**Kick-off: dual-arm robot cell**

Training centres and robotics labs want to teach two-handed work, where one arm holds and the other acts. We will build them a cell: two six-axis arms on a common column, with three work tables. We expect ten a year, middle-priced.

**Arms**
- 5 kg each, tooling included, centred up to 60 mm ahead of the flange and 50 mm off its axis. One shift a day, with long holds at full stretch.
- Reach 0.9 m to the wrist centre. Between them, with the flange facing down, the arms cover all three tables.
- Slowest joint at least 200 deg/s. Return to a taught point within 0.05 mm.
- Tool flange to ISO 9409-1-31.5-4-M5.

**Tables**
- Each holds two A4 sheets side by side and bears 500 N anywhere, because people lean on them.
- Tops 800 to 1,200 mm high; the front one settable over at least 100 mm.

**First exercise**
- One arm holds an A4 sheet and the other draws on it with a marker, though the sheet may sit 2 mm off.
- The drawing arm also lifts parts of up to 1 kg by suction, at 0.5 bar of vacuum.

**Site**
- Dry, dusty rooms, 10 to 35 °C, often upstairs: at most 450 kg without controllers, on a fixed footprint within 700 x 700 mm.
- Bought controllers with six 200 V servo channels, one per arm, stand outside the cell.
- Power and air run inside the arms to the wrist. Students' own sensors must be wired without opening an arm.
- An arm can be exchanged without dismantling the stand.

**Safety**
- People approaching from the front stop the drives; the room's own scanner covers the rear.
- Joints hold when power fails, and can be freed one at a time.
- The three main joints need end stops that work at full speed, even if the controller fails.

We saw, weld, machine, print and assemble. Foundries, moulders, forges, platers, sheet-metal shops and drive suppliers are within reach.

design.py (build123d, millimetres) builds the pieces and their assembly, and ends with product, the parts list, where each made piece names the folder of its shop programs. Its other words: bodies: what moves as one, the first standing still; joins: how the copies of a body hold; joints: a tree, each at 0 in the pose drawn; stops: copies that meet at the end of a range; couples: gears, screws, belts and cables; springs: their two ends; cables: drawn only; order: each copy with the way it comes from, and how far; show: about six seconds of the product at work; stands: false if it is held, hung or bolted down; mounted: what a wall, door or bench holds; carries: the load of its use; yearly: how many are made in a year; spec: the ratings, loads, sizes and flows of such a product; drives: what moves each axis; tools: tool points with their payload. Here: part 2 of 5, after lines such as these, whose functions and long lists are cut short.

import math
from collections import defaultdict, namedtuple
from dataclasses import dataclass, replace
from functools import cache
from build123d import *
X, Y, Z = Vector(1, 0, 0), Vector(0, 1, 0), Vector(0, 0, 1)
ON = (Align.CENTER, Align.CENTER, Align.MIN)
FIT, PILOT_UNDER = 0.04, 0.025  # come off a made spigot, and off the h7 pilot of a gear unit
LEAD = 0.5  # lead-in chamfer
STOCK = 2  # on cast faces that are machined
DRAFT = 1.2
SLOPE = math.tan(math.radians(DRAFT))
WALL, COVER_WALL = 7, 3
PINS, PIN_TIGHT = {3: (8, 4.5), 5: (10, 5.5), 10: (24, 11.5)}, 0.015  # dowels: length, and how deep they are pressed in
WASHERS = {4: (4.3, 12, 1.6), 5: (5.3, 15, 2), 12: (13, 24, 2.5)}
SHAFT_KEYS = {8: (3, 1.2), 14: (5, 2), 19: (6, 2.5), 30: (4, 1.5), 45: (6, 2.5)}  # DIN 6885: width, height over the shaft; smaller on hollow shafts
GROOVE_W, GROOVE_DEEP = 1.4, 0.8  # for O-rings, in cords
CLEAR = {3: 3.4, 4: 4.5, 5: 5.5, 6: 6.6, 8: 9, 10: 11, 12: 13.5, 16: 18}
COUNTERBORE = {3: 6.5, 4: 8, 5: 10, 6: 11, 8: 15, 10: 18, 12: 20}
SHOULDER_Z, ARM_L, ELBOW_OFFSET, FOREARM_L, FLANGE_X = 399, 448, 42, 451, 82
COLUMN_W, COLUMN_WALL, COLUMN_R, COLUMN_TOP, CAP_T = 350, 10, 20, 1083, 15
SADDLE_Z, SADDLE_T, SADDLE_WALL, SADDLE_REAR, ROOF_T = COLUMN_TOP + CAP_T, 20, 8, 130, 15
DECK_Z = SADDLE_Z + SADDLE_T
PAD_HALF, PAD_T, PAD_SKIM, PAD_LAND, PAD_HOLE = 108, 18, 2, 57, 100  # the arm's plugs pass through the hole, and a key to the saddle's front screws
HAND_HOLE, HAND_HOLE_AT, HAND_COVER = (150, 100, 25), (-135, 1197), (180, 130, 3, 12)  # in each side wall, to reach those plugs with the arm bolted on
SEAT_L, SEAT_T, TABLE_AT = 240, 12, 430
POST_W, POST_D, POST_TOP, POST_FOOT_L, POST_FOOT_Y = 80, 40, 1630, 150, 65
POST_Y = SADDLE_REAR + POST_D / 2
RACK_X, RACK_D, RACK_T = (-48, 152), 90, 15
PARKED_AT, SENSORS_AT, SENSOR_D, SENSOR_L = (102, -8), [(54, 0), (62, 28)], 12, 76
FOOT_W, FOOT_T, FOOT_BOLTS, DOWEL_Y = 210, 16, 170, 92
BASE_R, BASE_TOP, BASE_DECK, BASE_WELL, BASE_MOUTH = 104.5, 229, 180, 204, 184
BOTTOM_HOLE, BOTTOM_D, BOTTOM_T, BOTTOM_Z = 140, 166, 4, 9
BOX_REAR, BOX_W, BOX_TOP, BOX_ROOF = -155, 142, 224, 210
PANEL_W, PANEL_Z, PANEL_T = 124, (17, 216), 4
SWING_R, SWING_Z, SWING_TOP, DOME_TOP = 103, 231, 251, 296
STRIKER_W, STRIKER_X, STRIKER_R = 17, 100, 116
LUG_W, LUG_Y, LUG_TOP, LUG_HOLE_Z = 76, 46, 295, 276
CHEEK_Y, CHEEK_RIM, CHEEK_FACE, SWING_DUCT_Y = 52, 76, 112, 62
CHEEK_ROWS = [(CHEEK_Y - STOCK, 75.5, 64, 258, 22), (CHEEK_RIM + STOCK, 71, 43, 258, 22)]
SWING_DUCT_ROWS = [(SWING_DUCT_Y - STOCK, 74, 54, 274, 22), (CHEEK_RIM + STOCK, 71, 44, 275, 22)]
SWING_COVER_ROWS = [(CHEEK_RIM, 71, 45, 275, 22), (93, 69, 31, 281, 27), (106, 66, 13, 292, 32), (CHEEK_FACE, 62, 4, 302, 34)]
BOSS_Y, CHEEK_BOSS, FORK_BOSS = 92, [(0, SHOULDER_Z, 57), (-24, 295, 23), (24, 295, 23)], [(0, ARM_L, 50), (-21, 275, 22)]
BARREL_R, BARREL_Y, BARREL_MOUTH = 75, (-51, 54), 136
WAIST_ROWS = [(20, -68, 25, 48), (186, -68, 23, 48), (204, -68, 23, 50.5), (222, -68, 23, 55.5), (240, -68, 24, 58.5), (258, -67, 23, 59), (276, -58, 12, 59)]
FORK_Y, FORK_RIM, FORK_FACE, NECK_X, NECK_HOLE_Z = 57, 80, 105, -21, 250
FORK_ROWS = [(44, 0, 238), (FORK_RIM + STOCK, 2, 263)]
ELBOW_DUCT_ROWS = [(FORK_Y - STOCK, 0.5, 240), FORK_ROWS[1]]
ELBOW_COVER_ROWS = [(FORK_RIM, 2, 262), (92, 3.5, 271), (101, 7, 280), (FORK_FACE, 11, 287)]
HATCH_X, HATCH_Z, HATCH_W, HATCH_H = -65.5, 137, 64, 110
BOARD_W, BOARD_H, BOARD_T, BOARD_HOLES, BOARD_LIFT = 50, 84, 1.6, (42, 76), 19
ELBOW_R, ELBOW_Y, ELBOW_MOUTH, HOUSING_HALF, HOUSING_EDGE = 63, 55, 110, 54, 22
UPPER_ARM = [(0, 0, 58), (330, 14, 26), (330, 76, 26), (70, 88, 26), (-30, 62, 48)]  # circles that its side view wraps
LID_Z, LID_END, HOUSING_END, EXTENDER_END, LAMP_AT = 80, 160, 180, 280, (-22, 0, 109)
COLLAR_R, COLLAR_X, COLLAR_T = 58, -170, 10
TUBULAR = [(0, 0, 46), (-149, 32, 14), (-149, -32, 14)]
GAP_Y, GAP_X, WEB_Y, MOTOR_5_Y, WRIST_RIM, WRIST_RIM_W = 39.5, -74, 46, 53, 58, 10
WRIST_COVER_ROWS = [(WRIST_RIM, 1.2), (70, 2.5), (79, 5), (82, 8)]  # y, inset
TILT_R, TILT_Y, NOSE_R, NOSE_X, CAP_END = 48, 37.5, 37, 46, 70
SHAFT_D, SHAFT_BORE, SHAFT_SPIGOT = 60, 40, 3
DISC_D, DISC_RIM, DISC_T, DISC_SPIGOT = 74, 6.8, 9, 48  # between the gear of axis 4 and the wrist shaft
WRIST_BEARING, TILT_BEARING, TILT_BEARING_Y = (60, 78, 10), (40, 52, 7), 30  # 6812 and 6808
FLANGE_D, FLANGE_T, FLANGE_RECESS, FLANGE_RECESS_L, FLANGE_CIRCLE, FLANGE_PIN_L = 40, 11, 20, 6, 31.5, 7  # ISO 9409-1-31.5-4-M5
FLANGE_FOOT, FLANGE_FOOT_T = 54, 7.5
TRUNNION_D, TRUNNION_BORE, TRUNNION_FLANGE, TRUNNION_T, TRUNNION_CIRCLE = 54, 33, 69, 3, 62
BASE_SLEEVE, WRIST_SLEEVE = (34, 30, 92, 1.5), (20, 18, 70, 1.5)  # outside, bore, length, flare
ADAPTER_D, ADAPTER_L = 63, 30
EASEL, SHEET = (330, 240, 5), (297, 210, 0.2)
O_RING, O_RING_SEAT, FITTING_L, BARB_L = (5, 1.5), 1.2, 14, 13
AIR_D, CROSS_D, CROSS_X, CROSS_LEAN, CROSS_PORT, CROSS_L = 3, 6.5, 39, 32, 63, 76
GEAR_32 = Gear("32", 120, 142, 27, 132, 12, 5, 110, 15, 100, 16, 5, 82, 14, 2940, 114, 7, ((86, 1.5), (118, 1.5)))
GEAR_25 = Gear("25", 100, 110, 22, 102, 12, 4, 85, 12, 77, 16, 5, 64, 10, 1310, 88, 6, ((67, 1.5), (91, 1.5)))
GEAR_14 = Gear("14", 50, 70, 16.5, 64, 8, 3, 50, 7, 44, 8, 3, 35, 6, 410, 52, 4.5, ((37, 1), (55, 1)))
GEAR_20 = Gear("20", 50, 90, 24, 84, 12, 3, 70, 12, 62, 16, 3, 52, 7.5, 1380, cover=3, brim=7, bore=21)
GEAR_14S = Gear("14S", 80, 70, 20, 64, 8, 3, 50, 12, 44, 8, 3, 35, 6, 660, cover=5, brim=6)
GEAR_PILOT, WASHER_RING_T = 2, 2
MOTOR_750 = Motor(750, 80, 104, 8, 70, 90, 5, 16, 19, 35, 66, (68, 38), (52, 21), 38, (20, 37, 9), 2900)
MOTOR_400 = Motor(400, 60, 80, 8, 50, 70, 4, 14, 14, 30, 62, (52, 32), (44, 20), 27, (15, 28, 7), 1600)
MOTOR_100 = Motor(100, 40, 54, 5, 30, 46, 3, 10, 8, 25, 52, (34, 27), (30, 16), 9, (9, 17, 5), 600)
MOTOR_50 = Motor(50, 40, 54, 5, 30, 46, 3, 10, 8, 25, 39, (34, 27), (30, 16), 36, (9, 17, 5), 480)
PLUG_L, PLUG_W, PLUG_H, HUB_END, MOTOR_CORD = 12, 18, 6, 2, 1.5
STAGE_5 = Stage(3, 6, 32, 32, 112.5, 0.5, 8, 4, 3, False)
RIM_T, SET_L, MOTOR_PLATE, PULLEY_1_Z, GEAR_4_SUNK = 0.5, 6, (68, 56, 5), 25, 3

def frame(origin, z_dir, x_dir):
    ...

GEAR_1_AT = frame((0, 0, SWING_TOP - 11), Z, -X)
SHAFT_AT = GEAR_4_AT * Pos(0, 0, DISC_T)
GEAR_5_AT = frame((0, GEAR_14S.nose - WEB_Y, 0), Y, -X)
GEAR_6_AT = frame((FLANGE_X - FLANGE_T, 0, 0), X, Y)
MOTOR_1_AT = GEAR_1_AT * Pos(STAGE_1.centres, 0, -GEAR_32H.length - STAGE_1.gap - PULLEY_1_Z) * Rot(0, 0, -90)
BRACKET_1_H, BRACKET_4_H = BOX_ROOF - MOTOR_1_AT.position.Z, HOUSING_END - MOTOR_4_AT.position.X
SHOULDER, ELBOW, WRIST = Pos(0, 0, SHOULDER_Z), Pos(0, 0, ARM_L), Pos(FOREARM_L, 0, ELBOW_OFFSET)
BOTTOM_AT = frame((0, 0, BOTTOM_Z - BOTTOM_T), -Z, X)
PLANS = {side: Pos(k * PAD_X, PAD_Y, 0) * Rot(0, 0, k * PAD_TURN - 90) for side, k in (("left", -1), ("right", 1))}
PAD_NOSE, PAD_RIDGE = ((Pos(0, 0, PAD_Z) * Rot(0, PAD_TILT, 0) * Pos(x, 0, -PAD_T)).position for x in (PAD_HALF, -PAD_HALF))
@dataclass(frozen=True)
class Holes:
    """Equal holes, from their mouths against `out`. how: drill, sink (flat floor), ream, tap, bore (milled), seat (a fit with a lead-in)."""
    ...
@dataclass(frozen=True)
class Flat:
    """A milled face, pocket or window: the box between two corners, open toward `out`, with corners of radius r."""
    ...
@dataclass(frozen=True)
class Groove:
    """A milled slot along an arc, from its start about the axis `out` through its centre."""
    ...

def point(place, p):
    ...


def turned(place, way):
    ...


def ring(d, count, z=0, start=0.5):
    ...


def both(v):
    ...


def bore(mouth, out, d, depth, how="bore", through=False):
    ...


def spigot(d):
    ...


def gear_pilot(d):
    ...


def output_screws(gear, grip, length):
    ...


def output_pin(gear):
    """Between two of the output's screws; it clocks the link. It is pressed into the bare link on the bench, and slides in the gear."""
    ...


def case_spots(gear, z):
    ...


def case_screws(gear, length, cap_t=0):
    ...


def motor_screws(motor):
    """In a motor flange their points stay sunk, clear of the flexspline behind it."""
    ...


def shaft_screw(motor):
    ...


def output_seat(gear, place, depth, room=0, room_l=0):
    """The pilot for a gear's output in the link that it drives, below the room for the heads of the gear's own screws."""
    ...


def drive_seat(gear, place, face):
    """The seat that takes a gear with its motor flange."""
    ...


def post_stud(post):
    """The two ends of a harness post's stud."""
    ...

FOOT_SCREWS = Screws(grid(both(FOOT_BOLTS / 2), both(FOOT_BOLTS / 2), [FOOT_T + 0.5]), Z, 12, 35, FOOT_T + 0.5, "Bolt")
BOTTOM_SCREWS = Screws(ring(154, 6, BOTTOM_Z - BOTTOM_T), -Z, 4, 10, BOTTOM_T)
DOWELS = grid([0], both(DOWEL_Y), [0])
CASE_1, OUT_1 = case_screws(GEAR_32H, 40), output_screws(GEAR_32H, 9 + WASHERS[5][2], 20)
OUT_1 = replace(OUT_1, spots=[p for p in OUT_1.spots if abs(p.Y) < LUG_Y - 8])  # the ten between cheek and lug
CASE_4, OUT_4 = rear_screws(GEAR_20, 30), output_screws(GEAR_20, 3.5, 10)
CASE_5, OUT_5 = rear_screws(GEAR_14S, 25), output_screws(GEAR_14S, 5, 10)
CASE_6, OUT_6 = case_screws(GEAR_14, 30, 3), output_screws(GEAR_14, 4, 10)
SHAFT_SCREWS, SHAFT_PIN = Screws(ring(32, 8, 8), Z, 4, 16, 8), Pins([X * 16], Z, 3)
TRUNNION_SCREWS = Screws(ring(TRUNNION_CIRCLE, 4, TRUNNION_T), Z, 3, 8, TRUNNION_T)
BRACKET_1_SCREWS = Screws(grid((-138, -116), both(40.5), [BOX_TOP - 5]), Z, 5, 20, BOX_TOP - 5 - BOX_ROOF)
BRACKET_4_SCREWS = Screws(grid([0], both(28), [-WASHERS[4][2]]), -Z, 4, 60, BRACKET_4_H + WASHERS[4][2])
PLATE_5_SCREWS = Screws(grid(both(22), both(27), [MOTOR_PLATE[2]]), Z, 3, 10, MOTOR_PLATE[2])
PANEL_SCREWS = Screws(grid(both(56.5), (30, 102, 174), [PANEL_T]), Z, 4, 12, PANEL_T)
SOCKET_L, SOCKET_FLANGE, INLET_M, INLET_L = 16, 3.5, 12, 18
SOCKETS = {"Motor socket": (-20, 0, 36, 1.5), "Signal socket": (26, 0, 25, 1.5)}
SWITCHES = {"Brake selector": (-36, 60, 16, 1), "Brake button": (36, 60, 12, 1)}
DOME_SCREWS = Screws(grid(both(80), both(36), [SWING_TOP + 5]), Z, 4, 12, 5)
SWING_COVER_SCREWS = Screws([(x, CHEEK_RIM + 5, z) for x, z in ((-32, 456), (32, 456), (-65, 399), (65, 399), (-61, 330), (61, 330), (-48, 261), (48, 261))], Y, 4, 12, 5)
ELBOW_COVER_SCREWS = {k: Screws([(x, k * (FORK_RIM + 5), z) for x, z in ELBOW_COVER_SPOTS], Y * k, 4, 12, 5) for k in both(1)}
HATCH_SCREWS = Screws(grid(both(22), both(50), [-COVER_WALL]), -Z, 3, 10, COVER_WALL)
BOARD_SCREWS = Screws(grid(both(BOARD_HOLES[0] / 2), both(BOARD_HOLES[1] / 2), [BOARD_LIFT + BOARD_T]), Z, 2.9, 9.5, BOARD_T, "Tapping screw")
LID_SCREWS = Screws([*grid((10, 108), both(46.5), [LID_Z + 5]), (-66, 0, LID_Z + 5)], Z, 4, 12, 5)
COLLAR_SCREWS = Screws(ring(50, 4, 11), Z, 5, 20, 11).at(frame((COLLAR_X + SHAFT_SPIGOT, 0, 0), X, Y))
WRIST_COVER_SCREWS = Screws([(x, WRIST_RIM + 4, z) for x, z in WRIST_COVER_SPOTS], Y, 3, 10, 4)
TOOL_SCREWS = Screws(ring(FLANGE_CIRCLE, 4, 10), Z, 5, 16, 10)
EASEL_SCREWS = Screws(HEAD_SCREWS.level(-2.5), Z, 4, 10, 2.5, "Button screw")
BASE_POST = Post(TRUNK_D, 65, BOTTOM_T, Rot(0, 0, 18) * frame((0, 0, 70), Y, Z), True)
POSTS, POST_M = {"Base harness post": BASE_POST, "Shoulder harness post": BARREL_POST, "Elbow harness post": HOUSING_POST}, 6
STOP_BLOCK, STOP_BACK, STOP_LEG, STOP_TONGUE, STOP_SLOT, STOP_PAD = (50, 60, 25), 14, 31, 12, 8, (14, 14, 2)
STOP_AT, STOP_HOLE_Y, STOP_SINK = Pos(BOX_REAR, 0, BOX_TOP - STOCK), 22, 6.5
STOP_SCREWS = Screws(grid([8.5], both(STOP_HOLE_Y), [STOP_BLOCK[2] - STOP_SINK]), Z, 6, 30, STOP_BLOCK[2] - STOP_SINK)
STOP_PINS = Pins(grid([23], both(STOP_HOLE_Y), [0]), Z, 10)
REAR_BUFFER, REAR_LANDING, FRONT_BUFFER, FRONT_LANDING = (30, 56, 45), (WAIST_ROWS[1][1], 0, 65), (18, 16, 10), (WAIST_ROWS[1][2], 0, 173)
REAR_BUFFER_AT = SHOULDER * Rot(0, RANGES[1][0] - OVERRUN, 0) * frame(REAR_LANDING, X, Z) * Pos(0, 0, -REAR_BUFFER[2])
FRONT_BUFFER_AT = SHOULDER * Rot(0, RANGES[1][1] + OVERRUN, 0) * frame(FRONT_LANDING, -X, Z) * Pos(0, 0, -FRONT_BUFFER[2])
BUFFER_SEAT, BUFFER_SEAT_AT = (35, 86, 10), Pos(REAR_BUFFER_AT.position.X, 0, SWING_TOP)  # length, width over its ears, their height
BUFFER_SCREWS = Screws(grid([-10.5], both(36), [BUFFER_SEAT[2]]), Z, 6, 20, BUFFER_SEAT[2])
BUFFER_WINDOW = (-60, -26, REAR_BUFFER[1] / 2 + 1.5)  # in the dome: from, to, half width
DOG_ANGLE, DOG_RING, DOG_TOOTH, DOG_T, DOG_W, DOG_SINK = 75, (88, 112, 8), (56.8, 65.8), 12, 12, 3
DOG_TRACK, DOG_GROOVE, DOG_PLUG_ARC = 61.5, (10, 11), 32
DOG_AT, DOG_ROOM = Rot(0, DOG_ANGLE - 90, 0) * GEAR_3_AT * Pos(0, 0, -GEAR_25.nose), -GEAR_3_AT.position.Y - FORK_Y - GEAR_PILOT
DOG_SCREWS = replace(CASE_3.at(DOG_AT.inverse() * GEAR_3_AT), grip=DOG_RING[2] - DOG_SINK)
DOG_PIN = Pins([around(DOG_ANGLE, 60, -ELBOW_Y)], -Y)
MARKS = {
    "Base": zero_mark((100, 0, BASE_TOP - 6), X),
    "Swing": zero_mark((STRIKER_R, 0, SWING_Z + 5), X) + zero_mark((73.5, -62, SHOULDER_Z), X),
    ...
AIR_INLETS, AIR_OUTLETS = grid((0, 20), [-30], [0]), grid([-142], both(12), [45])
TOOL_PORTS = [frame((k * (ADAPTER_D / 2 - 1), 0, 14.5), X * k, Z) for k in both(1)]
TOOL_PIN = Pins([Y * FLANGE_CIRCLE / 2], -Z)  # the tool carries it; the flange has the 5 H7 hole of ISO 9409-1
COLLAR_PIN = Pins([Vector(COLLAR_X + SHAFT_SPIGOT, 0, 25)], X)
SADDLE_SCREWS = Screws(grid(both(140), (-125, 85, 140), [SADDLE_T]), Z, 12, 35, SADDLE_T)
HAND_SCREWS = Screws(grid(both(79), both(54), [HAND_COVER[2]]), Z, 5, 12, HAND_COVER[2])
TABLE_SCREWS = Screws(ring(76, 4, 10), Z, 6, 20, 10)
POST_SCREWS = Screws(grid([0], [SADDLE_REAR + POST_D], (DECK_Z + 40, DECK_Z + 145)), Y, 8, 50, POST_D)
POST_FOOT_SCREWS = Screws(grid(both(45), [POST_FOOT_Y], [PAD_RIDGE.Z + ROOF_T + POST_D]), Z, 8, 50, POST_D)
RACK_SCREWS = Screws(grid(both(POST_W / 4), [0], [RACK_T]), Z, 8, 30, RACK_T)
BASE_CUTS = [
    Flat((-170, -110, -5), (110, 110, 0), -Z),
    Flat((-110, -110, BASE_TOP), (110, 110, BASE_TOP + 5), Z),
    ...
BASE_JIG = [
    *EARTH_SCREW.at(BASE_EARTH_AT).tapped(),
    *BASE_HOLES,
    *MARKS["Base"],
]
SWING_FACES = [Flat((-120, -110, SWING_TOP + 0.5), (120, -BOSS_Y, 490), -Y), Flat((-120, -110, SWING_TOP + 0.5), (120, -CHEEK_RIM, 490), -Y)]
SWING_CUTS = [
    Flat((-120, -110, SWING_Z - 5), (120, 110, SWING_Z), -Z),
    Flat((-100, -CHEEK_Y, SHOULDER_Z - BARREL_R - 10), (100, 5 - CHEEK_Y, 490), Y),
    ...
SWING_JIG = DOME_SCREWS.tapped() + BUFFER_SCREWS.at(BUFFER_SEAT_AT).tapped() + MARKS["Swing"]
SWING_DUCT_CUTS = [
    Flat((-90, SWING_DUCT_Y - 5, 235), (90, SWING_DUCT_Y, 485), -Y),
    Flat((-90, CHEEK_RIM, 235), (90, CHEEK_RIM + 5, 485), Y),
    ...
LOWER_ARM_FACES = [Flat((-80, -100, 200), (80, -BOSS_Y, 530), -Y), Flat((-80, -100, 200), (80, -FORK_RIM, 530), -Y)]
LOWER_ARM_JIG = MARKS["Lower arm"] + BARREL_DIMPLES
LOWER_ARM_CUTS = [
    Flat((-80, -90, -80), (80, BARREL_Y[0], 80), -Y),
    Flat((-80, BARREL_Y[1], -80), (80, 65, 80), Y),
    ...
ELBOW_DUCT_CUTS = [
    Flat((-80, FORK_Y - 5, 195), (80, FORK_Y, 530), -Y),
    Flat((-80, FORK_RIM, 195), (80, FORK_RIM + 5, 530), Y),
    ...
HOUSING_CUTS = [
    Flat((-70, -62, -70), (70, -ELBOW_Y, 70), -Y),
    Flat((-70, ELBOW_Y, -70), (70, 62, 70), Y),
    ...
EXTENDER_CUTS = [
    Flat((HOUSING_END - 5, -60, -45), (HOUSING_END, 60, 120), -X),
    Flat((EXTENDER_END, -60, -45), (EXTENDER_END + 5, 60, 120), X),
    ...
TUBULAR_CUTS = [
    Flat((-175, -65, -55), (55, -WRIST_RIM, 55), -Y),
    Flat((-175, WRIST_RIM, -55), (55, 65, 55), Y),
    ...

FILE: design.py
TILT_CUTS = [
    Flat((-50, -43, -50), (50, -TILT_Y, 50), -Y),
    Flat((-50, TILT_Y, -50), (50, 43, 50), Y),
    Flat((NOSE_X, -40, -40), (NOSE_X + 5, 40, 40), X),
    drive_seat(GEAR_14, GEAR_6_AT, GEAR_6_AT.position.X - NOSE_X),
    bore(point(GEAR_6_AT, -Z * (GEAR_14.length + GEAR_14.floor)), X, MOTOR_50.corner + 2, 10),
    *output_seat(GEAR_14S, GEAR_5_AT, TILT_Y + GEAR_5_AT.position.Y),
    bore((0, TILT_Y, 0), Y, TILT_BEARING[1], 9, "seat"),  # the bearing floats in it
    bore((0, TILT_Y - 9, 0), Y, TILT_BEARING[1] - 1, TILT_Y - 9 - GEAR_5_AT.position.Y - OUT_5.grip),
    Holes(OUT_5.at(GEAR_5_AT).level(-OUT_5.grip), -Y, CLEAR[OUT_5.m], OUT_5.grip, through=True),
    output_pin(GEAR_14S).at(GEAR_5_AT).tight(OUT_5.grip),
    *CASE_6.at(GEAR_6_AT).tapped(),
]
BRACKET_1_CUTS = [
    Flat((-35, -50, 10), (35, 50, BRACKET_1_H), Z),
    Flat((-60, -50, 10), (60, 3, BRACKET_1_H), Z),
    bore((0, 0, 0), -Z, MOTOR_750.pilot, 10, "seat", True),
    *motor_screws(MOTOR_750).tapped(10),
    *BRACKET_1_SCREWS.at(MOTOR_1_AT.inverse()).tapped(),
]
BRACKET_4_CUTS = [
    Flat((-30, -22.5, 7), (30, 22.5, BRACKET_4_H), Z),
    Flat((6, -45, 7), (30, 45, BRACKET_4_H), Z),
    bore((0, 0, 0), -Z, MOTOR_100.pilot, 7, "seat", True),
    *motor_screws(MOTOR_100).tapped(7),
    Holes(BRACKET_4_SCREWS.level(-WASHERS[4][2]), -Z, 6, BRACKET_4_H, through=True),  # wide, to tension the belt
]
STOP_CUTS = [
    *STOP_SCREWS.clear(STOP_SINK),
    replace(STOP_PINS, out=-Z).at(Pos(0, 0, STOP_BLOCK[2])).sliding(STOP_BLOCK[2]),
    *[
        Flat((x, y, 0), (STOP_BLOCK[0] + 8, y + width, STOP_BLOCK[2]), -Z, r)
        for x, width, r in ((STOP_LEG, 32, 5.5), (STOP_BACK, STOP_SLOT, 3.5))
        for y in (STOP_TONGUE / 2, -STOP_TONGUE / 2 - width)
    ],
]
BUFFER_SEAT_CUTS = [
    Holes([(p.X, p.Y, 0) for p in OUT_1.at(BUFFER_SEAT_AT.inverse() * GEAR_1_AT).spots if p.X < BUFFER_SEAT[0] / 2], -Z, 11, 6, "sink"),  # over the heads of the output's screws
    *[Flat((-30, y, BUFFER_SEAT[2]), (30, y + 20, 30), Z) for y in (REAR_BUFFER[1] / 2 + 1, -REAR_BUFFER[1] / 2 - 21)],
    *BUFFER_SCREWS.clear(),
]
DOG_CUTS = [
    Flat((-60, -60, DOG_RING[2]), (DOG_TOOTH[0], 60, DOG_T), Z),
    *DOG_SCREWS.clear(DOG_SINK),
    DOG_PIN.at(DOG_AT.inverse()).sliding(),
]
DISC_CUTS = [
    *OUT_4.clear(DISC_RIM - OUT_4.grip),
    *SHAFT_SCREWS.at(Pos(0, 0, DISC_T)).tapped(DISC_T),
    SHAFT_PIN.at(Pos(0, 0, DISC_T)).tight(),
    replace(output_pin(GEAR_20), out=Z).at(Pos(0, 0, DISC_RIM)).tight(DISC_RIM),
]
SHAFT_CUTS = [
    Holes(SHAFT_SCREWS.level(-SHAFT_SCREWS.grip), -Z, CLEAR[4], SHAFT_SCREWS.grip, through=True),
    SHAFT_PIN.sliding(),
    *COLLAR_SCREWS.at(SHAFT_AT.inverse() * WRIST).tapped(),
    COLLAR_PIN.at(SHAFT_AT.inverse() * WRIST).tight(),
]
CAP_CUTS = replace(CASE_6, grip=3).clear(3)
TRUNNION_CUTS = [*TRUNNION_SCREWS.clear(), Holes(ring(TRUNNION_CIRCLE, 2, TRUNNION_T), Z, 3, TRUNNION_T, "tap", True)]  # two threads jack it out
FLANGE_CUTS = [
    *OUT_6.clear(FLANGE_T - OUT_6.grip),
    *TOOL_SCREWS.at(Pos(0, 0, FLANGE_T)).tapped(),
    Holes(TOOL_PIN.at(Pos(0, 0, FLANGE_T)).spots, Z, TOOL_PIN.d, FLANGE_PIN_L, "ream"),
    output_pin(GEAR_14).tight(spare=LEAD),
]
ADAPTER_CUTS = [
    *TOOL_SCREWS.clear(ADAPTER_L - TOOL_SCREWS.grip),
    *EASEL_SCREWS.tapped(),
    TOOL_PIN.tight(),
    bore(Z * ADAPTER_L, Z, O_RING[0] + 2 * O_RING[1] + 0.2, O_RING_SEAT, "sink"),
    bore(Z * ADAPTER_L, Z, AIR_D, ADAPTER_L - TOOL_PORTS[0].position.Z, "drill"),
    *[
        bore(point(port, Z * rise), turned(port, Z), d, depth, how)
        for port in TOOL_PORTS
        for rise, d, depth, how in ((1, 11, 1, "sink"), (0, 5, 7, "tap"), (0, 4.2, ADAPTER_D / 2, "drill"))
    ],
]
EASEL_CUTS = EASEL_SCREWS.at(Pos(0, 0, -ADAPTER_L)).clear(EASEL[2] - EASEL_SCREWS.grip)
PAD_CUTS = [*FOOT_SCREWS.at(Pos(0, 0, PAD_T)).tapped(PAD_T), Holes([p + Z * PAD_T for p in DOWELS], Z, 6 - PIN_TIGHT, PAD_T, "ream", True)]
PAD_FACES = [
    Flat((x0, y0, PAD_T), (x1, y1, PAD_T + PAD_SKIM), Z)
    for a, b in ((-PAD_HALF, -PAD_LAND), (PAD_LAND, PAD_HALF))
    for x0, x1, y0, y1 in ((a, b, -PAD_HALF, PAD_HALF), (-PAD_LAND, PAD_LAND, a, b))
]
COLUMN_CAP_CUTS = SADDLE_SCREWS.at(Pos(0, 0, CAP_T)).tapped(CAP_T)
REAR_WALL_AT = frame((0, SADDLE_REAR, 0), -Y, X)
REAR_WALL_CUTS = POST_SCREWS.at(REAR_WALL_AT.inverse()).tapped(SADDLE_WALL)
SIDE_WALL_CUTS = HAND_SCREWS.at(Pos(*HAND_HOLE_AT, SADDLE_WALL)).tapped(SADDLE_WALL)
GLANDS = [PLANS[side] * Pos(-140, k * 80, PAD_RIDGE.Z + ROOF_T) for side, k in zip(PLANS, both(1))]
ROOF_CUTS = [*POST_FOOT_SCREWS.at(Pos(0, 0, -PAD_RIDGE.Z)).tapped(ROOF_T), Holes([at.position - Z * PAD_RIDGE.Z for at in GLANDS], Z, 16, ROOF_T, "tap", True, 1.5)]
RACK_CUTS = [*RACK_SCREWS.clear(), Holes([(x, y, RACK_T) for x, y in SENSORS_AT], Z, SENSOR_D, RACK_T, "tap", True, 1)]
SEAT_CUTS = [Holes(ring(76, 8, SEAT_T, 0), Z, TABLE_SCREWS.m, SEAT_T, "tap", True)]
POST_AT = Pos(0, POST_Y, DECK_Z)
POST_CUTS = [*POST_SCREWS.at(POST_AT.inverse()).clear(), *RACK_SCREWS.at(Pos(0, 0, POST_TOP - DECK_Z)).tapped()]
POST_FOOT_AT = frame((-POST_FOOT_L / 2, POST_FOOT_Y, PAD_RIDGE.Z + ROOF_T + POST_D / 2), X, Y)
POST_FOOT_CUTS = POST_FOOT_SCREWS.at(POST_FOOT_AT.inverse()).clear()
PANEL_CUTS = [Holes([(x, y, PANEL_T)], Z, d, PANEL_T, "tap", True, pitch) for x, y, d, pitch in SWITCHES.values()]
BOTTOM_CUTS = [
    *[Holes([point(BOTTOM_AT, (x, y, 0))], -Z, d, BOTTOM_T, "tap", True, pitch) for x, y, d, pitch in SOCKETS.values()],
    Holes([point(BOTTOM_AT, p) for p in AIR_INLETS], -Z, INLET_M, BOTTOM_T, "tap", True, 1),
    bore(point(BASE_POST.at, post_stud(BASE_POST)[1]), -Z, POST_M, BOTTOM_T, "tap", True),
]
PLATE_5_CUTS = motor_screws(MOTOR_100).tapped(MOTOR_PLATE[2])


def motor_flange_cuts(gear, motor):
    return [Holes(case_spots(gear, 0), -Z, CLEAR[gear.m], gear.floor, through=True), *motor_screws(motor).tapped(gear.floor + GEAR_PILOT)]


# ---------------------------------------------------------------- modelling helpers
def revolved(profile):
    """A solid of revolution about z, from (radius, z) corners."""
    return Solid.revolve(Face(Wire.make_polygon([(r, 0, z) for r, z in profile])), 360, Axis.Z)


def rod(start, way, r, length, mode=Mode.ADD):
    with Locations(Plane(start, z_dir=way)):
        Cylinder(r, length, align=ON, mode=mode)


def block(lo, hi, mode=Mode.ADD, r=0, along=Z):
    box = Solid.make_box(*(Vector(hi) - Vector(lo)), Plane(lo))
    add(box.fillet(r, box.edges().filter_by(Axis((0, 0, 0), along))) if r else box, mode=mode)


def drum(r, y0, y1):
    """A barrel about y, drafted both ways from y = 0."""
    add(Rot(-90, 0, 0) * revolved([(0, y0), (r + y0 * SLOPE, y0), (r, 0), (r - y1 * SLOPE, y1), (0, y1)]))


def drafted_block(xs, zs, half, r):
    """A box with rounded corners, drafted both ways from y = 0."""
    (x0, x1), (z0, z1) = xs, zs
    with BuildPart() as box:
        extrude(wrapped([(x0 + r, z0 + r, r), (x1 - r, z0 + r, r), (x1 - r, z1 - r, r), (x0 + r, z1 - r, r)]), half, taper=DRAFT)
        mirror(about=Plane.XZ)
    return box.part


def machine(cuts):
    """Cuts a list of machined features from the part being built."""
    for cut in cuts:
        if isinstance(cut, Flat):
            block(cut.lo, cut.hi, Mode.SUBTRACT, cut.r, cut.out)
            continue
        if isinstance(cut, Groove):
            with BuildSketch(Plane(cut.centre, cut.start - cut.centre, cut.out), mode=Mode.PRIVATE) as slot:
                SlotArc(Edge.make_circle((cut.start - cut.centre).length, start_angle=0, end_angle=cut.angle), cut.width)
            extrude(slot.sketch, cut.depth, -cut.out, mode=Mode.SUBTRACT)
            continue
        r = cut.d / 2
        mouth = [(0, 0), (r + LEAD, 0), (r, -LEAD)] if cut.how == "seat" else [(0, 0), (r, 0)]
        floor = [(r, -cut.depth), (0, -cut.depth)]
        if cut.how == "tap" and not cut.through:
            core, end = r - cut.pitch / 2, -cut.depth - 2 * cut.pitch
            floor = [(r, -cut.depth), (core, -cut.depth), (core, end), (0, end)]
        with Locations(*[Plane(p, z_dir=cut.out) for p in cut.spots]):
            add(revolved(mouth + floor), mode=Mode.SUBTRACT)


def countersink(screws):
    with Locations(*[Plane(p, z_dir=screws.out) for p in screws.spots]):
        CounterSinkHole(CLEAR[screws.m] / 2, 1.125 * screws.m, screws.grip, 90)


def wrapped(circles, y=0):
    """The side view that wraps a chain of circles (x, z, radius) anticlockwise; a negative radius is a hollow."""
    runs = []
    for (x0, z0, r0), (x1, z1, r1) in zip(circles, circles[1:] + circles[:1]):
        a = math.atan2(z1 - z0, x1 - x0) - math.acos((r0 - r1) / math.hypot(x1 - x0, z1 - z0))
        runs.append((a, Vector(x0 + r0 * math.cos(a), y, z0 + r0 * math.sin(a)), Vector(x1 + r1 * math.cos(a), y, z1 + r1 * math.sin(a))))
    edges = []
    for (x, z, r), (a0, _, start), (a1, end, onward) in zip(circles, runs[-1:] + runs, runs):
        a = a0 + (a1 - a0) % math.tau / 2 if r > 0 else a0 - (a0 - a1) % math.tau / 2
        edges += [Edge.make_three_point_arc(start, (x + r * math.cos(a), y, z + r * math.sin(a)), end), Edge.make_line(end, onward)]
    return Face(Wire(edges))


def inset(circles, by):
    return [(x, z, r - by) for x, z, r in circles]


def layers(sections, mode=Mode.ADD):
    """A smooth body through side views (y, circles)."""
    add(Solid.make_loft([wrapped(circles, y).outer_wire() for y, circles in sections]), mode=mode)


def cheek(rows, side=1):
    return [(side * y, [(0, SHOULDER_Z, r), (-x, z, corner), (x, z, corner)]) for y, r, x, z, corner in rows]


def paddle(rows, side=1):
    return [(side * y, inset([(0, ARM_L, 70), (NECK_X, tail, 41), (86, tail / 2 + 132, -62), (0, 392, 70)], by)) for y, by, tail in rows]


def waist_section(z, rear, front, half, r):
    lean = 1.5 * half * SLOPE
    face = Face(Wire.make_polygon([(front, 0, z), (front - lean, half, z), (rear + lean, half, z), (rear, 0, z), (rear + lean, -half, z), (front - lean, -half, z)]))
    return face.fillet_2d(r, [v for v in face.vertices() if abs(v.Y) > 1])


def spare_bosses(screws, rim):
    """Takes from a cover's room a boss round each screw, webbed to the nearest wall."""
    r = COUNTERBORE[screws.m] / 2 + 2.5
    for spot in screws.level(-screws.grip):
        place = Plane(spot - screws.out * 6, rim.closest_points(spot)[0] - spot, screws.out) * Rot(90, 0, 0)
        extrude(place * wrapped([(0, 0, r), (20, 0, r + 8)]), 70, screws.out, mode=Mode.SUBTRACT)


def side_cover(sections, screws):
    """A crowned cover with a sunk boss at each screw."""
    side = screws.out.Y
    (rim, first), (face, _) = sections[0], sections[-1]
    inner = [(rim - side, first), sections[1], (face - side * COVER_WALL, sections[-1][1])]
    with BuildPart() as room:
        layers([(y, inset(circles, by)) for (y, circles), by in zip(inner, (COVER_WALL, COVER_WALL + 1, 1.5))])
        spare_bosses(screws, wrapped(first, rim).outer_wire())
    with BuildPart() as cover:
        layers(sections)
        add(room.part, mode=Mode.SUBTRACT)
        machine(screws.clear(35))
    return cover.part


def boss(circles, rim, stock=0):
    """On a cheek's outer face; as cast it has stock and draft."""
    layers([(-rim, inset(circles, -stock)), (-BOSS_Y - stock, inset(circles, -stock / 2))])


def casting(skin, room, cuts, faces=(), island=()):
    """A link: its outer body, less the cored room, then machined. The faces are milled round the island, which is a boss."""
    with BuildPart() as link:
        add(skin)
        if room:
            add(room, mode=Mode.SUBTRACT)
        if island:
            machine(faces)
            boss(*island)
        machine(cuts)
    return link.part


def lathed(profile, cuts=()):
    with BuildPart() as piece:
        with BuildSketch(Plane.XZ):
            Polygon(*profile, align=None)
        revolve(axis=Axis.Z)
        machine(cuts)
    return piece.part


def tube(inside, outside, z0, z1):
    return [(inside / 2, z0), (outside / 2, z0), (outside / 2, z1), (inside / 2, z1)]


# ---------------------------------------------------------------- the arm's castings
@cache
def base_skin():
    with BuildPart() as skin:
        with BuildSketch(Plane.XY.offset(-STOCK)):
            with Locations((BOX_REAR - 6, 0)):
                RectangleRounded(140, BOX_W, 11, align=(Align.MIN, Align.CENTER))
        extrude(amount=BOX_TOP + STOCK, taper=DRAFT)
        fillet(skin.edges().group_by(Axis.Z)[-1], 5)
        with BuildSketch(Plane.XY.offset(-STOCK)):
            Circle(BASE_R)
        extrude(amount=BASE_TOP + 2 * STOCK, taper=DRAFT)
        fillet(skin.edges(Select.NEW), 4)
        with BuildSketch(Plane.XY.offset(-STOCK)):
            RectangleRounded(FOOT_W, FOOT_W, 14)
        extrude(amount=FOOT_T + STOCK, taper=DRAFT)
    return skin.part

@cache
def base_room():
    with BuildPart() as room:
        well = [(49, BASE_DECK + 12), (68, BASE_DECK + 12), (68, BASE_WELL + STOCK), (89, BASE_WELL + STOCK), (89, BASE_TOP + 5), (0, BASE_TOP + 5)]
        add(revolved([(0, -5), (BOTTOM_HOLE / 2, -5), (BOTTOM_HOLE / 2, FOOT_T), (84, FOOT_T), (90, 24), (87, BASE_DECK - 8), (80, BASE_DECK), (49, BASE_DECK), *well]))
        block((BOX_REAR + 14, -56, 14), (-66, 56, BASE_DECK), r=8, along=X)
        block((BOX_REAR + 14, -56, 100), (-82, 56, BASE_DECK + 12), r=8, along=X)
        block((BOX_REAR - 12, -50, 25), (-103, 50, BOX_ROOF - STOCK), r=8, along=X)
    return room.part


def make_base():
    return casting(base_skin(), base_room(), BASE_CUTS + BASE_JIG)


@cache
def swing_skin():
    keel = SWING_Z - STOCK - SWING_R * SLOPE
    with BuildPart() as striker:
        block((STRIKER_X, -STRIKER_W / 2, keel), (STRIKER_R, STRIKER_W / 2, DOME_TOP), r=2)
        split(bisect_by=Plane(FRONT_BUFFER_AT), keep=Keep.BOTTOM)
    with BuildPart() as lug:
        with BuildSketch(Plane.XY.offset(LUG_TOP)):
            with Locations((0, LUG_Y + 1)):
                Rectangle(LUG_W - 2, SWING_DUCT_Y + STOCK - LUG_Y - 1, align=(Align.CENTER, Align.MIN))
        extrude(amount=SWING_TOP - LUG_TOP - 4, taper=-DRAFT)
        fillet(lug.edges().filter_by(Axis.Y).group_by(Axis.Z)[-1], 6)
    with BuildPart() as skin:
        rod((0, 0, SWING_TOP), -Z, SWING_R, SWING_TOP - keel)
        fillet(skin.edges().group_by(Axis.Z)[-1], 3)
        add(striker.part)
        for k in both(1):  # the stock under the plate is drafted both ways
            split(bisect_by=Plane((0, 0, keel), X, (0, k * SLOPE, 1)))
        layers(cheek(CHEEK_ROWS, -1))
        boss(CHEEK_BOSS, CHEEK_RIM, STOCK)
        add(lug.part)
    return skin.part


def make_swing():
    return casting(swing_skin(), None, SWING_CUTS + SWING_JIG, SWING_FACES, (CHEEK_BOSS, CHEEK_RIM))


def tray(sections, rim):
    """A cable housing: an open tray, whose pocket draws with the pattern."""
    (floor, _), (top, circles) = sections
    with BuildPart() as skin:
        layers(sections)
        layers([(floor + STOCK + WALL + 1, inset(circles, rim + 1)), (top + 1, inset(circles, rim))], Mode.SUBTRACT)
    return skin.part


@cache
def swing_duct_skin():
    return tray(cheek(SWING_DUCT_ROWS), 13)


def make_swing_cable_housing():
    return casting(swing_duct_skin(), None, SWING_DUCT_CUTS)


@cache
def elbow_duct_skin():
    return tray(paddle(ELBOW_DUCT_ROWS), 12)


def make_elbow_cable_housing():
    return casting(elbow_duct_skin(), None, ELBOW_DUCT_CUTS)


@cache
def lower_arm_skin():
    with BuildPart() as prong:
        layers(paddle(FORK_ROWS, -1))
        block((-90, -FORK_Y - 1, 258), (90, 0, 540), Mode.SUBTRACT)
        rod((0, -FORK_Y - 3, ARM_L), Y, ELBOW_R + 5.5, 3 + STOCK)
        boss(FORK_BOSS, FORK_RIM, STOCK)
    with BuildPart() as skin:
        drum(BARREL_R, BARREL_Y[0] - STOCK, BARREL_Y[1] + STOCK)
        loft([waist_section(*row, 14) for row in WAIST_ROWS[:2]])
        fillet(skin.edges(Select.NEW), 8)
        loft([waist_section(*row, 14) for row in WAIST_ROWS[1:]])
        add(prong.part)
    return skin.part


@cache
def lower_arm_room():
    with BuildPart() as room:
        add(Rot(-90, 0, 0) * revolved([(0, -56), (68, -56), (68, -19), (54, -19), (54, -2), (66, -2), (66, 59), (0, 59)]))
        block((-58, -2, 20), (13, 41, 100), r=8)
        block((-58, -38, 76), (13, 38, 265), r=8)
        block((HATCH_X - 6, -BOARD_W / 2 - 2, HATCH_Z - BOARD_H / 2 - 2), (HATCH_X + 16, BOARD_W / 2 + 2, HATCH_Z + BOARD_H / 2 + 2), r=4, along=X)
    return room.part


def make_lower_arm():
    return casting(lower_arm_skin(), lower_arm_room(), LOWER_ARM_CUTS + LOWER_ARM_JIG, LOWER_ARM_FACES, (FORK_BOSS, FORK_RIM))


@cache
def upper_arm_body(wall=0):
    """The one flowing body from which housing, lid and extender are cut."""
    with BuildPart() as body:
        extrude(wrapped(inset(UPPER_ARM, wall)), HOUSING_HALF - wall, taper=DRAFT)
        fillet(body.faces().filter_by(Axis.Y).sort_by(SortBy.AREA)[0].edges(), HOUSING_EDGE - wall)
        mirror(about=Plane.XZ)
    return body.part


@cache
def housing_skin():
    with BuildPart() as skin:
        add(upper_arm_body())
        block((HOUSING_END + STOCK, -70, -70), (400, 70, 130), Mode.SUBTRACT)
        block((-100, -70, LID_Z + STOCK), (LID_END - STOCK, 70, 130), Mode.SUBTRACT)
        drum(ELBOW_R, -ELBOW_Y - STOCK, ELBOW_Y + STOCK)
        fillet(skin.edges(Select.NEW), 2.5)
    return skin.part


@cache
def housing_room():
    with BuildPart() as room:
        add(upper_arm_body(WALL))
        block((-100, -70, -70), (HOUSING_END - 17, 70, LID_Z - 13), Mode.INTERSECT)
        rod((0, -17, 0), -Y, 60, 45, Mode.SUBTRACT)
        rod((0, -29.5, 0), -Y, 52, 31)
        rod((0, 10, 0), Y, ELBOW_MOUTH / 2 - STOCK, 50)
        block((-56, -39, 62), (LID_END - 12, 39, LID_Z + 6), r=12)
        rod((LID_END - 20, 0, ELBOW_OFFSET), X, GEAR_20.d / 2 + 1.5, 46)
        block((LID_END - 20, -36, -28), (HOUSING_END + 6, 36, ELBOW_OFFSET), r=3, along=X)
    return room.part


def make_housing():
    return casting(housing_skin(), housing_room(), HOUSING_CUTS + MARKS["Housing"])


@cache
def extender_skin():
    with BuildPart() as skin:
        add(upper_arm_body())
        add(drafted_block((HOUSING_END - STOCK - 1, EXTENDER_END + STOCK + 1), (-70, 130), 70, 3), mode=Mode.INTERSECT)
    return skin.part


@cache
def extender_room():
    """It is the core, whose necks run on as its prints. It draws from a box that is split on y = 0, like the mould."""
    rear, front = HOUSING_END + 12, EXTENDER_END - 14
    well = drafted_block((rear + 6, front - 2), (-14, 97), 32, 4)
    with BuildPart() as room:
        with Locations(frame((0, 0, ELBOW_OFFSET), X, Y)):
            add(revolved([(0, rear - 41), (33, rear - 40), (33, rear - 0.5), (46, rear), (46, front), (36, front + 0.5), (36, front + 42), (0, front + 43)]))
        add(well.fillet(3, well.faces().filter_by(Axis.Y).edges()))
    return room.part


def make_extender():
    return casting(extender_skin(), extender_room(), EXTENDER_CUTS + MARKS["Extender"])


@cache
def tubular_skin():
    with BuildPart() as skin:
        extrude(wrapped(TUBULAR), WRIST_RIM + STOCK, taper=DRAFT)
        mirror(about=Plane.XZ)
        block((GAP_X, -GAP_Y, -60), (70, GAP_Y, 60), Mode.SUBTRACT, 3)
        with Locations(frame((COLLAR_X, 0, 0), X, Z)):
            add(revolved([(0, -STOCK), (COLLAR_R - 1, -STOCK), (COLLAR_R - 1, COLLAR_T), (COLLAR_R - 15, COLLAR_T + 12), (0, COLLAR_T + 12)]))
    return skin.part


@cache
def tubular_room():
    with BuildPart() as room:
        block((COLLAR_X + 15, -37, -38), (GAP_X - 6, 37, 38), r=6, along=Y)
        for side, floor in zip(both(1), (MOTOR_5_Y, WEB_Y)):
            extrude(wrapped(inset(TUBULAR, WRIST_RIM_W), side * (floor + STOCK)), WRIST_RIM + 4 - floor, Y * side)
        rod((-STAGE_5.centres, -WRIST_RIM, 0), Y, 30, WRIST_RIM)
        block((-150, 0, -33), (GAP_X - 8, WRIST_RIM, 33), r=12, along=Y)
        rod((COLLAR_X - 6, 0, 0), X, 17, 25)
    return room.part


def make_tubular():
    return casting(tubular_skin(), tubular_room(), TUBULAR_CUTS + MARKS["Tubular"])


@cache
def tilt_skin():
    with BuildPart() as skin:
        drum(TILT_R, -TILT_Y - STOCK, TILT_Y + STOCK)
        rod((0, 0, 0), X, NOSE_R, TILT_R + 5)
        fillet(skin.edges(Select.NEW), 2)
        block((NOSE_X + STOCK, -50, -50), (TILT_R + 6, 50, 50), Mode.SUBTRACT)
    return skin.part


@cache
def tilt_room():
    with BuildPart() as room:
        with Locations(frame((0, 0, 0), X, Z)):
            add(revolved([(0, -40.5), (15, -40.5), (19, -37), (26, -24), (26, NOSE_X + 6), (0, NOSE_X + 6)]))
    return room.part


def make_tilt():
    return casting(tilt_skin(), tilt_room(), TILT_CUTS + MARKS["Tilt"])


# ---------------------------------------------------------------- covers
def make_swing_cover():
    return side_cover(cheek(SWING_COVER_ROWS), SWING_COVER_SCREWS)


def make_elbow_gear_cover():
    return side_cover(paddle(ELBOW_COVER_ROWS, -1), ELBOW_COVER_SCREWS[-1])


def make_elbow_cable_cover():
    with BuildPart() as cover:
        add(make_elbow_gear_cover().mirror(Plane.XZ))
    return cover.part


def make_wrist_cover():
    return side_cover([(y, inset(TUBULAR, by)) for y, by in WRIST_COVER_ROWS], WRIST_COVER_SCREWS)


def dome(wall):
    foot, top = SWING_R - 4 - 1.5 * wall, DOME_TOP - wall
    with BuildPart() as body:
        with BuildSketch(Plane.YZ) as half:
            Polygon((0, SWING_TOP), (foot, SWING_TOP), (foot - 44, top), (0, top), align=None)
            fillet(half.vertices().group_by(Axis.Y)[-1].sort_by(Axis.X)[-1], 70 - wall)
        revolve(axis=Axis.Z)
    return body.part


@cache
def dome_shell():
    with BuildPart() as room:
        add(dome(COVER_WALL))
        spare_bosses(DOME_SCREWS, Wire.make_circle(SWING_R, Plane.XY.offset(SWING_TOP)))
    with BuildPart() as shell:
        add(dome(0))
        add(room.part, mode=Mode.SUBTRACT)
        block((-110, STOCK + 1.2 - CHEEK_Y, 230), (110, SWING_DUCT_Y - 0.5, 300), Mode.INTERSECT)
        block((-LUG_W / 2 - 1.5, LUG_Y - 1.5, 230), (LUG_W / 2 + 1.5, 70, 300), Mode.SUBTRACT)
        machine(DOME_SCREWS.clear(30))
    return shell.part


def dome_front(gap, reach):
    """The front half's side of the seam, which steps back to the rear buffer."""
    with BuildPart() as side:
        block((-gap, -110, 230), (110, 110, 300))
        block((reach, -BUFFER_WINDOW[2] - gap, 230), (10, BUFFER_WINDOW[2] + gap, 300))
    return side.part


def make_swing_front_cover():
    """Half of the dome: each half comes out under the lower arm."""
    with BuildPart() as cover:
        add(dome_shell())
        add(dome_front(-0.3, BUFFER_WINDOW[1]), mode=Mode.INTERSECT)
    return cover.part


def make_swing_rear_cover():
    with BuildPart() as cover:
        add(dome_shell())
        add(dome_front(0.3, BUFFER_WINDOW[0]), mode=Mode.SUBTRACT)
    return cover.part


LAMP_HOLE, LAMP_STUD = Holes([LAMP_AT], Z, 10.5, 4), (10, 11)


def make_housing_lid():
    rim = section(upper_arm_body(), Plane.XY.offset(LID_Z)).face().outer_wire()
    with BuildPart() as room:
        add(upper_arm_body(COVER_WALL))
        block((-100, -70, LID_Z - 5), (LID_END - 0.5 - COVER_WALL, 70, 130), Mode.INTERSECT)
        spare_bosses(LID_SCREWS, rim)
        rod(Vector(LAMP_AT) - Z * LAMP_HOLE.depth, Z, 15, 20, Mode.SUBTRACT)
    with BuildPart() as lid:
        add(upper_arm_body())
        block((-100, -70, LID_Z), (LID_END - 0.5, 70, 130), Mode.INTERSECT)
        add(room.part, mode=Mode.SUBTRACT)
        rod(LAMP_AT, Z, 13, 5, Mode.SUBTRACT)
        rod((LID_END, 0, ELBOW_OFFSET), -X, GEAR_20.d / 2 + 1.5, 2 * COVER_WALL, Mode.SUBTRACT)
        machine([*LID_SCREWS.clear(35), LAMP_HOLE])
    return lid.part


CELL_D, CELL_L, CELL_PAD, CELL_PAD_ROOM = 17.5, 50.5, (12, 44, 3), 2  # size A at its largest, and the foam beside it


def make_board_hatch():
    with BuildPart() as hatch:
        with BuildSketch():
            RectangleRounded(HATCH_W, HATCH_H, 6)
        extrude(amount=-COVER_WALL)
        chamfer(hatch.edges().group_by(Axis.Z)[0], 1)
        with GridLocations(*BOARD_HOLES, 2, 2):
            Cylinder(3.5, BOARD_LIFT, align=ON)
        with Locations((CELL_PAD_ROOM / 2, 0)):
            Box(CELL_D + CELL_PAD_ROOM + 5, CELL_L + 6.5, CELL_D - 3, align=ON)
            Box(CELL_D + CELL_PAD_ROOM, CELL_L + 1.5, CELL_D, align=ON, mode=Mode.SUBTRACT)
        chamfer(hatch.edges(Select.LAST).filter_by(Plane.XY).group_by(Axis.Z)[-1], 1.2)
        block((-2, 0, 6), (2, CELL_L, CELL_D), Mode.SUBTRACT)
        machine([Holes(BOARD_SCREWS.level(-BOARD_T), Z, 2.3, 11), *HATCH_SCREWS.clear()])
    return hatch.part


def make_encoder_board():
    with BuildPart() as board:
        with BuildSketch():
            Rectangle(BOARD_W, BOARD_H)
            with GridLocations(*BOARD_HOLES, 2, 2):
                Circle(1.6, mode=Mode.SUBTRACT)
        extrude(amount=BOARD_T)
    return board.part


def make_bottom_cover():
    return lathed(tube(0, BOTTOM_D, BOTTOM_Z - BOTTOM_T, BOTTOM_Z), BOTTOM_SCREWS.clear() + BOTTOM_CUTS)


def make_connector_plate():
    with BuildPart() as plate:
        with BuildSketch():
            with Locations((0, sum(PANEL_Z) / 2)):
                RectangleRounded(PANEL_W, PANEL_Z[1] - PANEL_Z[0], 6)
        extrude(amount=PANEL_T)
        machine([*PANEL_SCREWS.clear(), *PANEL_CUTS])
    return plate.part


# ---------------------------------------------------------------- made pieces of the drives
def motor_flange_profile(gear, motor):
    """A disc between motor and gear: it centres both and shuts the grease room, with a step for the O-ring round the motor's pilot."""
    pilot, rim, boss_r, top = motor.pilot / 2, spigot(gear.d), (gear.recess - FIT) / 2, gear.floor + GEAR_PILOT
    step_r, step_z = pilot + GROOVE_W * MOTOR_CORD, GROOVE_DEEP * MOTOR_CORD
    outside = [(step_r, 0), (rim - LEAD, 0), (rim, LEAD), (rim, gear.floor), (boss_r, gear.floor), (boss_r, top - 0.3), (boss_r - 0.3, top)]
    return outside + [(pilot, top), (pilot, step_z + 0.3), (pilot + 0.3, step_z), (step_r, step_z)]


def motor_flange(gear, motor):
    return lathed(motor_flange_profile(gear, motor), motor_flange_cuts(gear, motor))


def make_motor_flange_32():
    return motor_flange(GEAR_32, MOTOR_750)


def make_motor_flange_25():
    return motor_flange(GEAR_25, MOTOR_400)


def make_motor_flange_14():
    return motor_flange(GEAR_14, MOTOR_50)


def make_base_motor_bracket():
    with BuildPart() as bracket:
        Box(92, MOTOR_750.side, BRACKET_1_H, align=ON)
        machine(BRACKET_1_CUTS)
    return bracket.part


def make_forearm_motor_bracket():
    with BuildPart() as bracket:
        Box(MOTOR_100.side - 2, 67, BRACKET_4_H, align=ON)
        machine(BRACKET_4_CUTS)
    return bracket.part


def make_wrist_motor_plate():
    with BuildPart() as plate:
        with BuildSketch():
            RectangleRounded(MOTOR_PLATE[1], MOTOR_PLATE[0], 5)
            Circle(MOTOR_100.pilot / 2 + 0.15, mode=Mode.SUBTRACT)
            with Locations(*[(p.X, p.Y) for p in PLATE_5_SCREWS.spots]):
                SlotOverall(5.6, 3.6, rotation=90, mode=Mode.SUBTRACT)  # to tension the belt
        extrude(amount=MOTOR_PLATE[2])
        machine(PLATE_5_CUTS)
    return plate.part


def washer_ring(gear):
    """Spreads the load of the output's screws on the casting: 55 MPa at most."""
    return lathed(tube(gear.out_circle - 2.4 * gear.m, gear.out_circle + 2.4 * gear.m, 0, WASHER_RING_T), output_screws(gear, WASHER_RING_T, 0).clear())


def make_washer_ring_32():
    return washer_ring(GEAR_32)


def make_washer_ring_25():
    return washer_ring(GEAR_25)


def make_stop_block():
    with BuildPart() as stop:
        Box(*STOP_BLOCK, align=(Align.MIN, Align.CENTER, Align.MIN))
        machine(STOP_CUTS)
    return stop.part


def buffer_seat_blank():
    with BuildPart() as seat:
        Box(*BUFFER_SEAT[:2], 30, align=ON)
        split(bisect_by=Plane(BUFFER_SEAT_AT.inverse() * REAR_BUFFER_AT), keep=Keep.BOTTOM)
    return seat.part


def make_buffer_seat():
    with BuildPart() as seat:
        add(buffer_seat_blank())
        machine(BUFFER_SEAT_CUTS)
    return seat.part


def dog_blank():
    with BuildPart() as dog:
        with BuildSketch():
            Circle(DOG_RING[1] / 2)
            RectangleRounded(DOG_TOOTH[1], DOG_W, 0.5, align=(Align.MIN, Align.CENTER))
            Circle(DOG_RING[0] / 2, mode=Mode.SUBTRACT)
        extrude(amount=DOG_T)
    return dog.part


def make_stop_dog():
    with BuildPart() as dog:
        add(dog_blank())
        machine(DOG_CUTS)
    return dog.part


def make_stop_plug():
    """Its flat end meets the dog's tooth, and its round end the end of the groove."""
    with BuildPart() as plug:
        with BuildSketch():
            SlotArc(Edge.make_circle(DOG_TRACK, start_angle=0, end_angle=DOG_PLUG_ARC), DOG_GROOVE[0] - 0.4)
            Rectangle(3 * DOG_TRACK, DOG_W, mode=Mode.SUBTRACT)
        extrude(amount=DOG_GROOVE[1])
    return plug.part


DISC_PROFILE = [
    (GEAR_20.hub / 2 + LEAD, -GEAR_PILOT), (DISC_D / 2, -GEAR_PILOT), (DISC_D / 2, DISC_RIM), (spigot(DISC_SPIGOT), DISC_RIM), (spigot(DISC_SPIGOT), DISC_T - LEAD),
    (DISC_SPIGOT / 2 - LEAD, DISC_T), (GEAR_20.bore / 2, DISC_T), (GEAR_20.bore / 2, 0), (GEAR_20.hub / 2, 0), (GEAR_20.hub / 2, LEAD - GEAR_PILOT),
]
SHAFT_L = FOREARM_L + COLLAR_X + SHAFT_SPIGOT - SHAFT_AT.position.X
SHAFT_SHOULDER = EXTENDER_END - WRIST_BEARING[2] - SHAFT_AT.position.X
SHAFT_PROFILE = [
    (DISC_SPIGOT / 2 + LEAD, -GEAR_PILOT), (32, -GEAR_PILOT), (32, SHAFT_SHOULDER), (SHAFT_D / 2 + 0.006, SHAFT_SHOULDER),  # k5
    (SHAFT_D / 2 + 0.006, SHAFT_SHOULDER + WRIST_BEARING[2]), (spigot(SHAFT_D), SHAFT_L - SHAFT_SPIGOT), (spigot(SHAFT_D), SHAFT_L - LEAD),
    (SHAFT_D / 2 - LEAD, SHAFT_L), (SHAFT_BORE / 2, SHAFT_L), (SHAFT_BORE / 2, SHAFT_SCREWS.grip), (WRIST_SLEEVE[0] / 2, SHAFT_SCREWS.grip), (WRIST_SLEEVE[0] / 2, 0),
    (DISC_SPIGOT / 2, 0), (DISC_SPIGOT / 2, LEAD - GEAR_PILOT),
]
CAP_FOOT, CAP_TOP = NOSE_X + 0.3 - GEAR_6_AT.position.X, CAP_END - GEAR_6_AT.position.X
CAP_PROFILE = [
    (GEAR_14.d / 2 + 0.2, CAP_FOOT), (NOSE_R, CAP_FOOT), (NOSE_R, CAP_TOP - LEAD), (NOSE_R - LEAD, CAP_TOP), (FLANGE_FOOT / 2 + 0.5, CAP_TOP),
    (FLANGE_FOOT / 2 + 0.5, -GEAR_14.nose), (GEAR_14.d / 2 + 0.2, -GEAR_14.nose),
]
FLANGE_PROFILE = [  # closed toward the gear's grease, with room for the screw in the motor's shaft
    (GEAR_14.hub / 2 + LEAD, -GEAR_PILOT), (FLANGE_FOOT / 2, -GEAR_PILOT), (FLANGE_FOOT / 2, FLANGE_FOOT_T), (FLANGE_D / 2, FLANGE_FOOT_T),
    (FLANGE_D / 2, FLANGE_T - LEAD), (FLANGE_D / 2 - LEAD, FLANGE_T), (FLANGE_RECESS / 2 + LEAD, FLANGE_T), (FLANGE_RECESS / 2, FLANGE_T - LEAD),
    (FLANGE_RECESS / 2, FLANGE_T - FLANGE_RECESS_L), (0, FLANGE_T - FLANGE_RECESS_L), (0, 2.5), (4, 2.5), (4, 0), (GEAR_14.hub / 2, 0), (GEAR_14.hub / 2, LEAD - GEAR_PILOT),
]
JOURNAL_R, JOURNAL_END = TILT_BEARING[0] / 2 + 0.006, TILT_BEARING_Y - WEB_Y  # k5
JOURNAL_SHOULDER, PILOT_END = JOURNAL_END + TILT_BEARING[2], GAP_Y + LEAD - WEB_Y
TRUNNION_PROFILE = [
    (TRUNNION_BORE / 2 + 1, JOURNAL_END), (JOURNAL_R - LEAD, JOURNAL_END), (JOURNAL_R, JOURNAL_END + 1), (JOURNAL_R, JOURNAL_SHOULDER), (21.5, JOURNAL_SHOULDER), (21.5, PILOT_END),
    (TRUNNION_D / 2 - LEAD, PILOT_END), (spigot(TRUNNION_D), PILOT_END + LEAD), (spigot(TRUNNION_D), 0), (TRUNNION_FLANGE / 2, 0), (TRUNNION_FLANGE / 2, TRUNNION_T),
    (TRUNNION_BORE / 2 + 4, TRUNNION_T), (TRUNNION_BORE / 2, TRUNNION_T - 4), (TRUNNION_BORE / 2, JOURNAL_END + 1),
]


def sleeve_profile(outside, inside, length, flare):
    """A tube in which the harness twists; retaining compound holds it in the link that the gear drives."""
    r = outside / 2 - FIT
    return [(inside / 2, -length), (r - LEAD, -length), (r, 1 - length), (r, 0), (r + 2, 0), (r + 2, 2), *([(inside / 2 + flare, 2)] * bool(flare)), (inside / 2, 2 - flare)]


def make_output_disc():
    return lathed(DISC_PROFILE, DISC_CUTS)


def make_wrist_shaft():
    return lathed(SHAFT_PROFILE, SHAFT_CUTS)


def make_nose_cap():
    return lathed(CAP_PROFILE, CAP_CUTS + MARKS["Nose cap"])


def make_tool_flange():
    return lathed(FLANGE_PROFILE, FLANGE_CUTS + MARKS["Tool flange"])


def make_trunnion():
    return lathed(TRUNNION_PROFILE, TRUNNION_CUTS)


def make_base_sleeve():
    return lathed(sleeve_profile(*BASE_SLEEVE))


def make_wrist_sleeve():
    return lathed(sleeve_profile(*WRIST_SLEEVE))


# ---------------------------------------------------------------- bought pieces of the drives
def raceway(gear, play):
    r, z = gear.hub / 2 + play, -(gear.nose + gear.length - gear.brim) / 2
    return [(r, z - 2), (r + 2, z), (r, z + 2)]


def seal_groove(seal, z, way):
    """The corners of an O-ring's groove in a face, from the inside out."""
    d, cord = seal
    r0, r1 = ((d + cord + k * GROOVE_W * cord) / 2 for k in both(1))
    return [(r0, z), (r0, z + way * GROOVE_DEEP * cord), (r1, z + way * GROOVE_DEEP * cord), (r1, z)]


def make_output_bearing(gear):
    """The outer ring of the unit's crossed-roller bearing, with its lip seal."""
    r, rim, under = gear.hub / 2 + 0.03, gear_pilot(gear.d), gear.brim - gear.length
    return lathed([(r, -gear.nose), (rim - LEAD, -gear.nose), (rim, -gear.nose - LEAD), (rim, under), (r, under), *raceway(gear, 0.03)], case_screws(gear, 0).clear())


def output_threads(gear):
    return output_screws(gear, 0, 0).tapped(2 * gear.m + 2)


def make_circular_spline(gear):
    """The output: the toothed ring, on the bearing's inner ring."""
    r, inside, under = gear.hub / 2 - FIT / 2, gear.cup / 2 + 0.05, gear.brim - gear.length + 0.3
    face = [(inside, -gear.cover), (gear.bore / 2, -gear.cover), (gear.bore / 2, 0)] if gear.cover else [(inside, 0), *seal_groove(gear.seals[0], 0, -1)]
    pilot = [(gear_pilot(gear.hub) - LEAD, 0), (gear_pilot(gear.hub), -LEAD), (gear_pilot(gear.hub), 1 - gear.nose), (r, -gear.nose)]
    return lathed([*face, *pilot, *raceway(gear, -FIT / 2)[::-1], (r, under), (inside, under)], [*output_threads(gear), output_pin(gear).sliding()])


def make_flexspline(gear, shaft=0):
    """The thin toothed hat and its brim; in a sealed unit, with the rear cover that bears the input shaft."""
    cup, rim, top, front = gear.cup / 2, gear_pilot(gear.d), -gear.cover - 0.5, gear.brim - gear.length
    if shaft:
        back = [(shaft / 2 + 0.03, front - 0.6), (shaft / 2 + 0.03, -gear.length)]
    else:
        back = [(gear.recess / 2, front - 0.6), (gear.recess / 2, -gear.length), *seal_groove(gear.seals[1], -gear.length, 1)]
    return lathed([(rim, front), (cup, front), (cup, top), (cup - 0.8, top), (cup - 0.8, front - 0.6), *back, (rim, -gear.length)], case_screws(gear, 0).clear())


def shaft_key(d, z0, z1, mode=Mode.ADD):
    width, high = SHAFT_KEYS[d]
    block((-width / 2, -d / 2 - high - 0.2 * (mode == Mode.SUBTRACT), z0), (width / 2, 1 - d / 2, z1), mode)


def wave_cam(gear):
    rod((0, 0, -gear.cover - 0.5), -Z, gear.cup / 2 - 0.85, gear.teeth)


def make_wave_generator(gear, motor):
    """On the motor's shaft: a keyway, and a screw into the shaft's end."""
    end = motor.shaft_l - gear.length - gear.floor
    with BuildPart() as cam:
        wave_cam(gear)
        rod((0, 0, 1 - gear.length), Z, motor.shaft / 2 + 5, gear.length - 2)
        rod((0, 0, end), -Z, motor.shaft / 2, motor.shaft_l, Mode.SUBTRACT)
        shaft_key(motor.shaft, -gear.length, end, Mode.SUBTRACT)
        machine(shaft_screw(motor).at(Pos(0, 0, end - motor.shaft_l)).clear(gear.nose))
    return cam.part
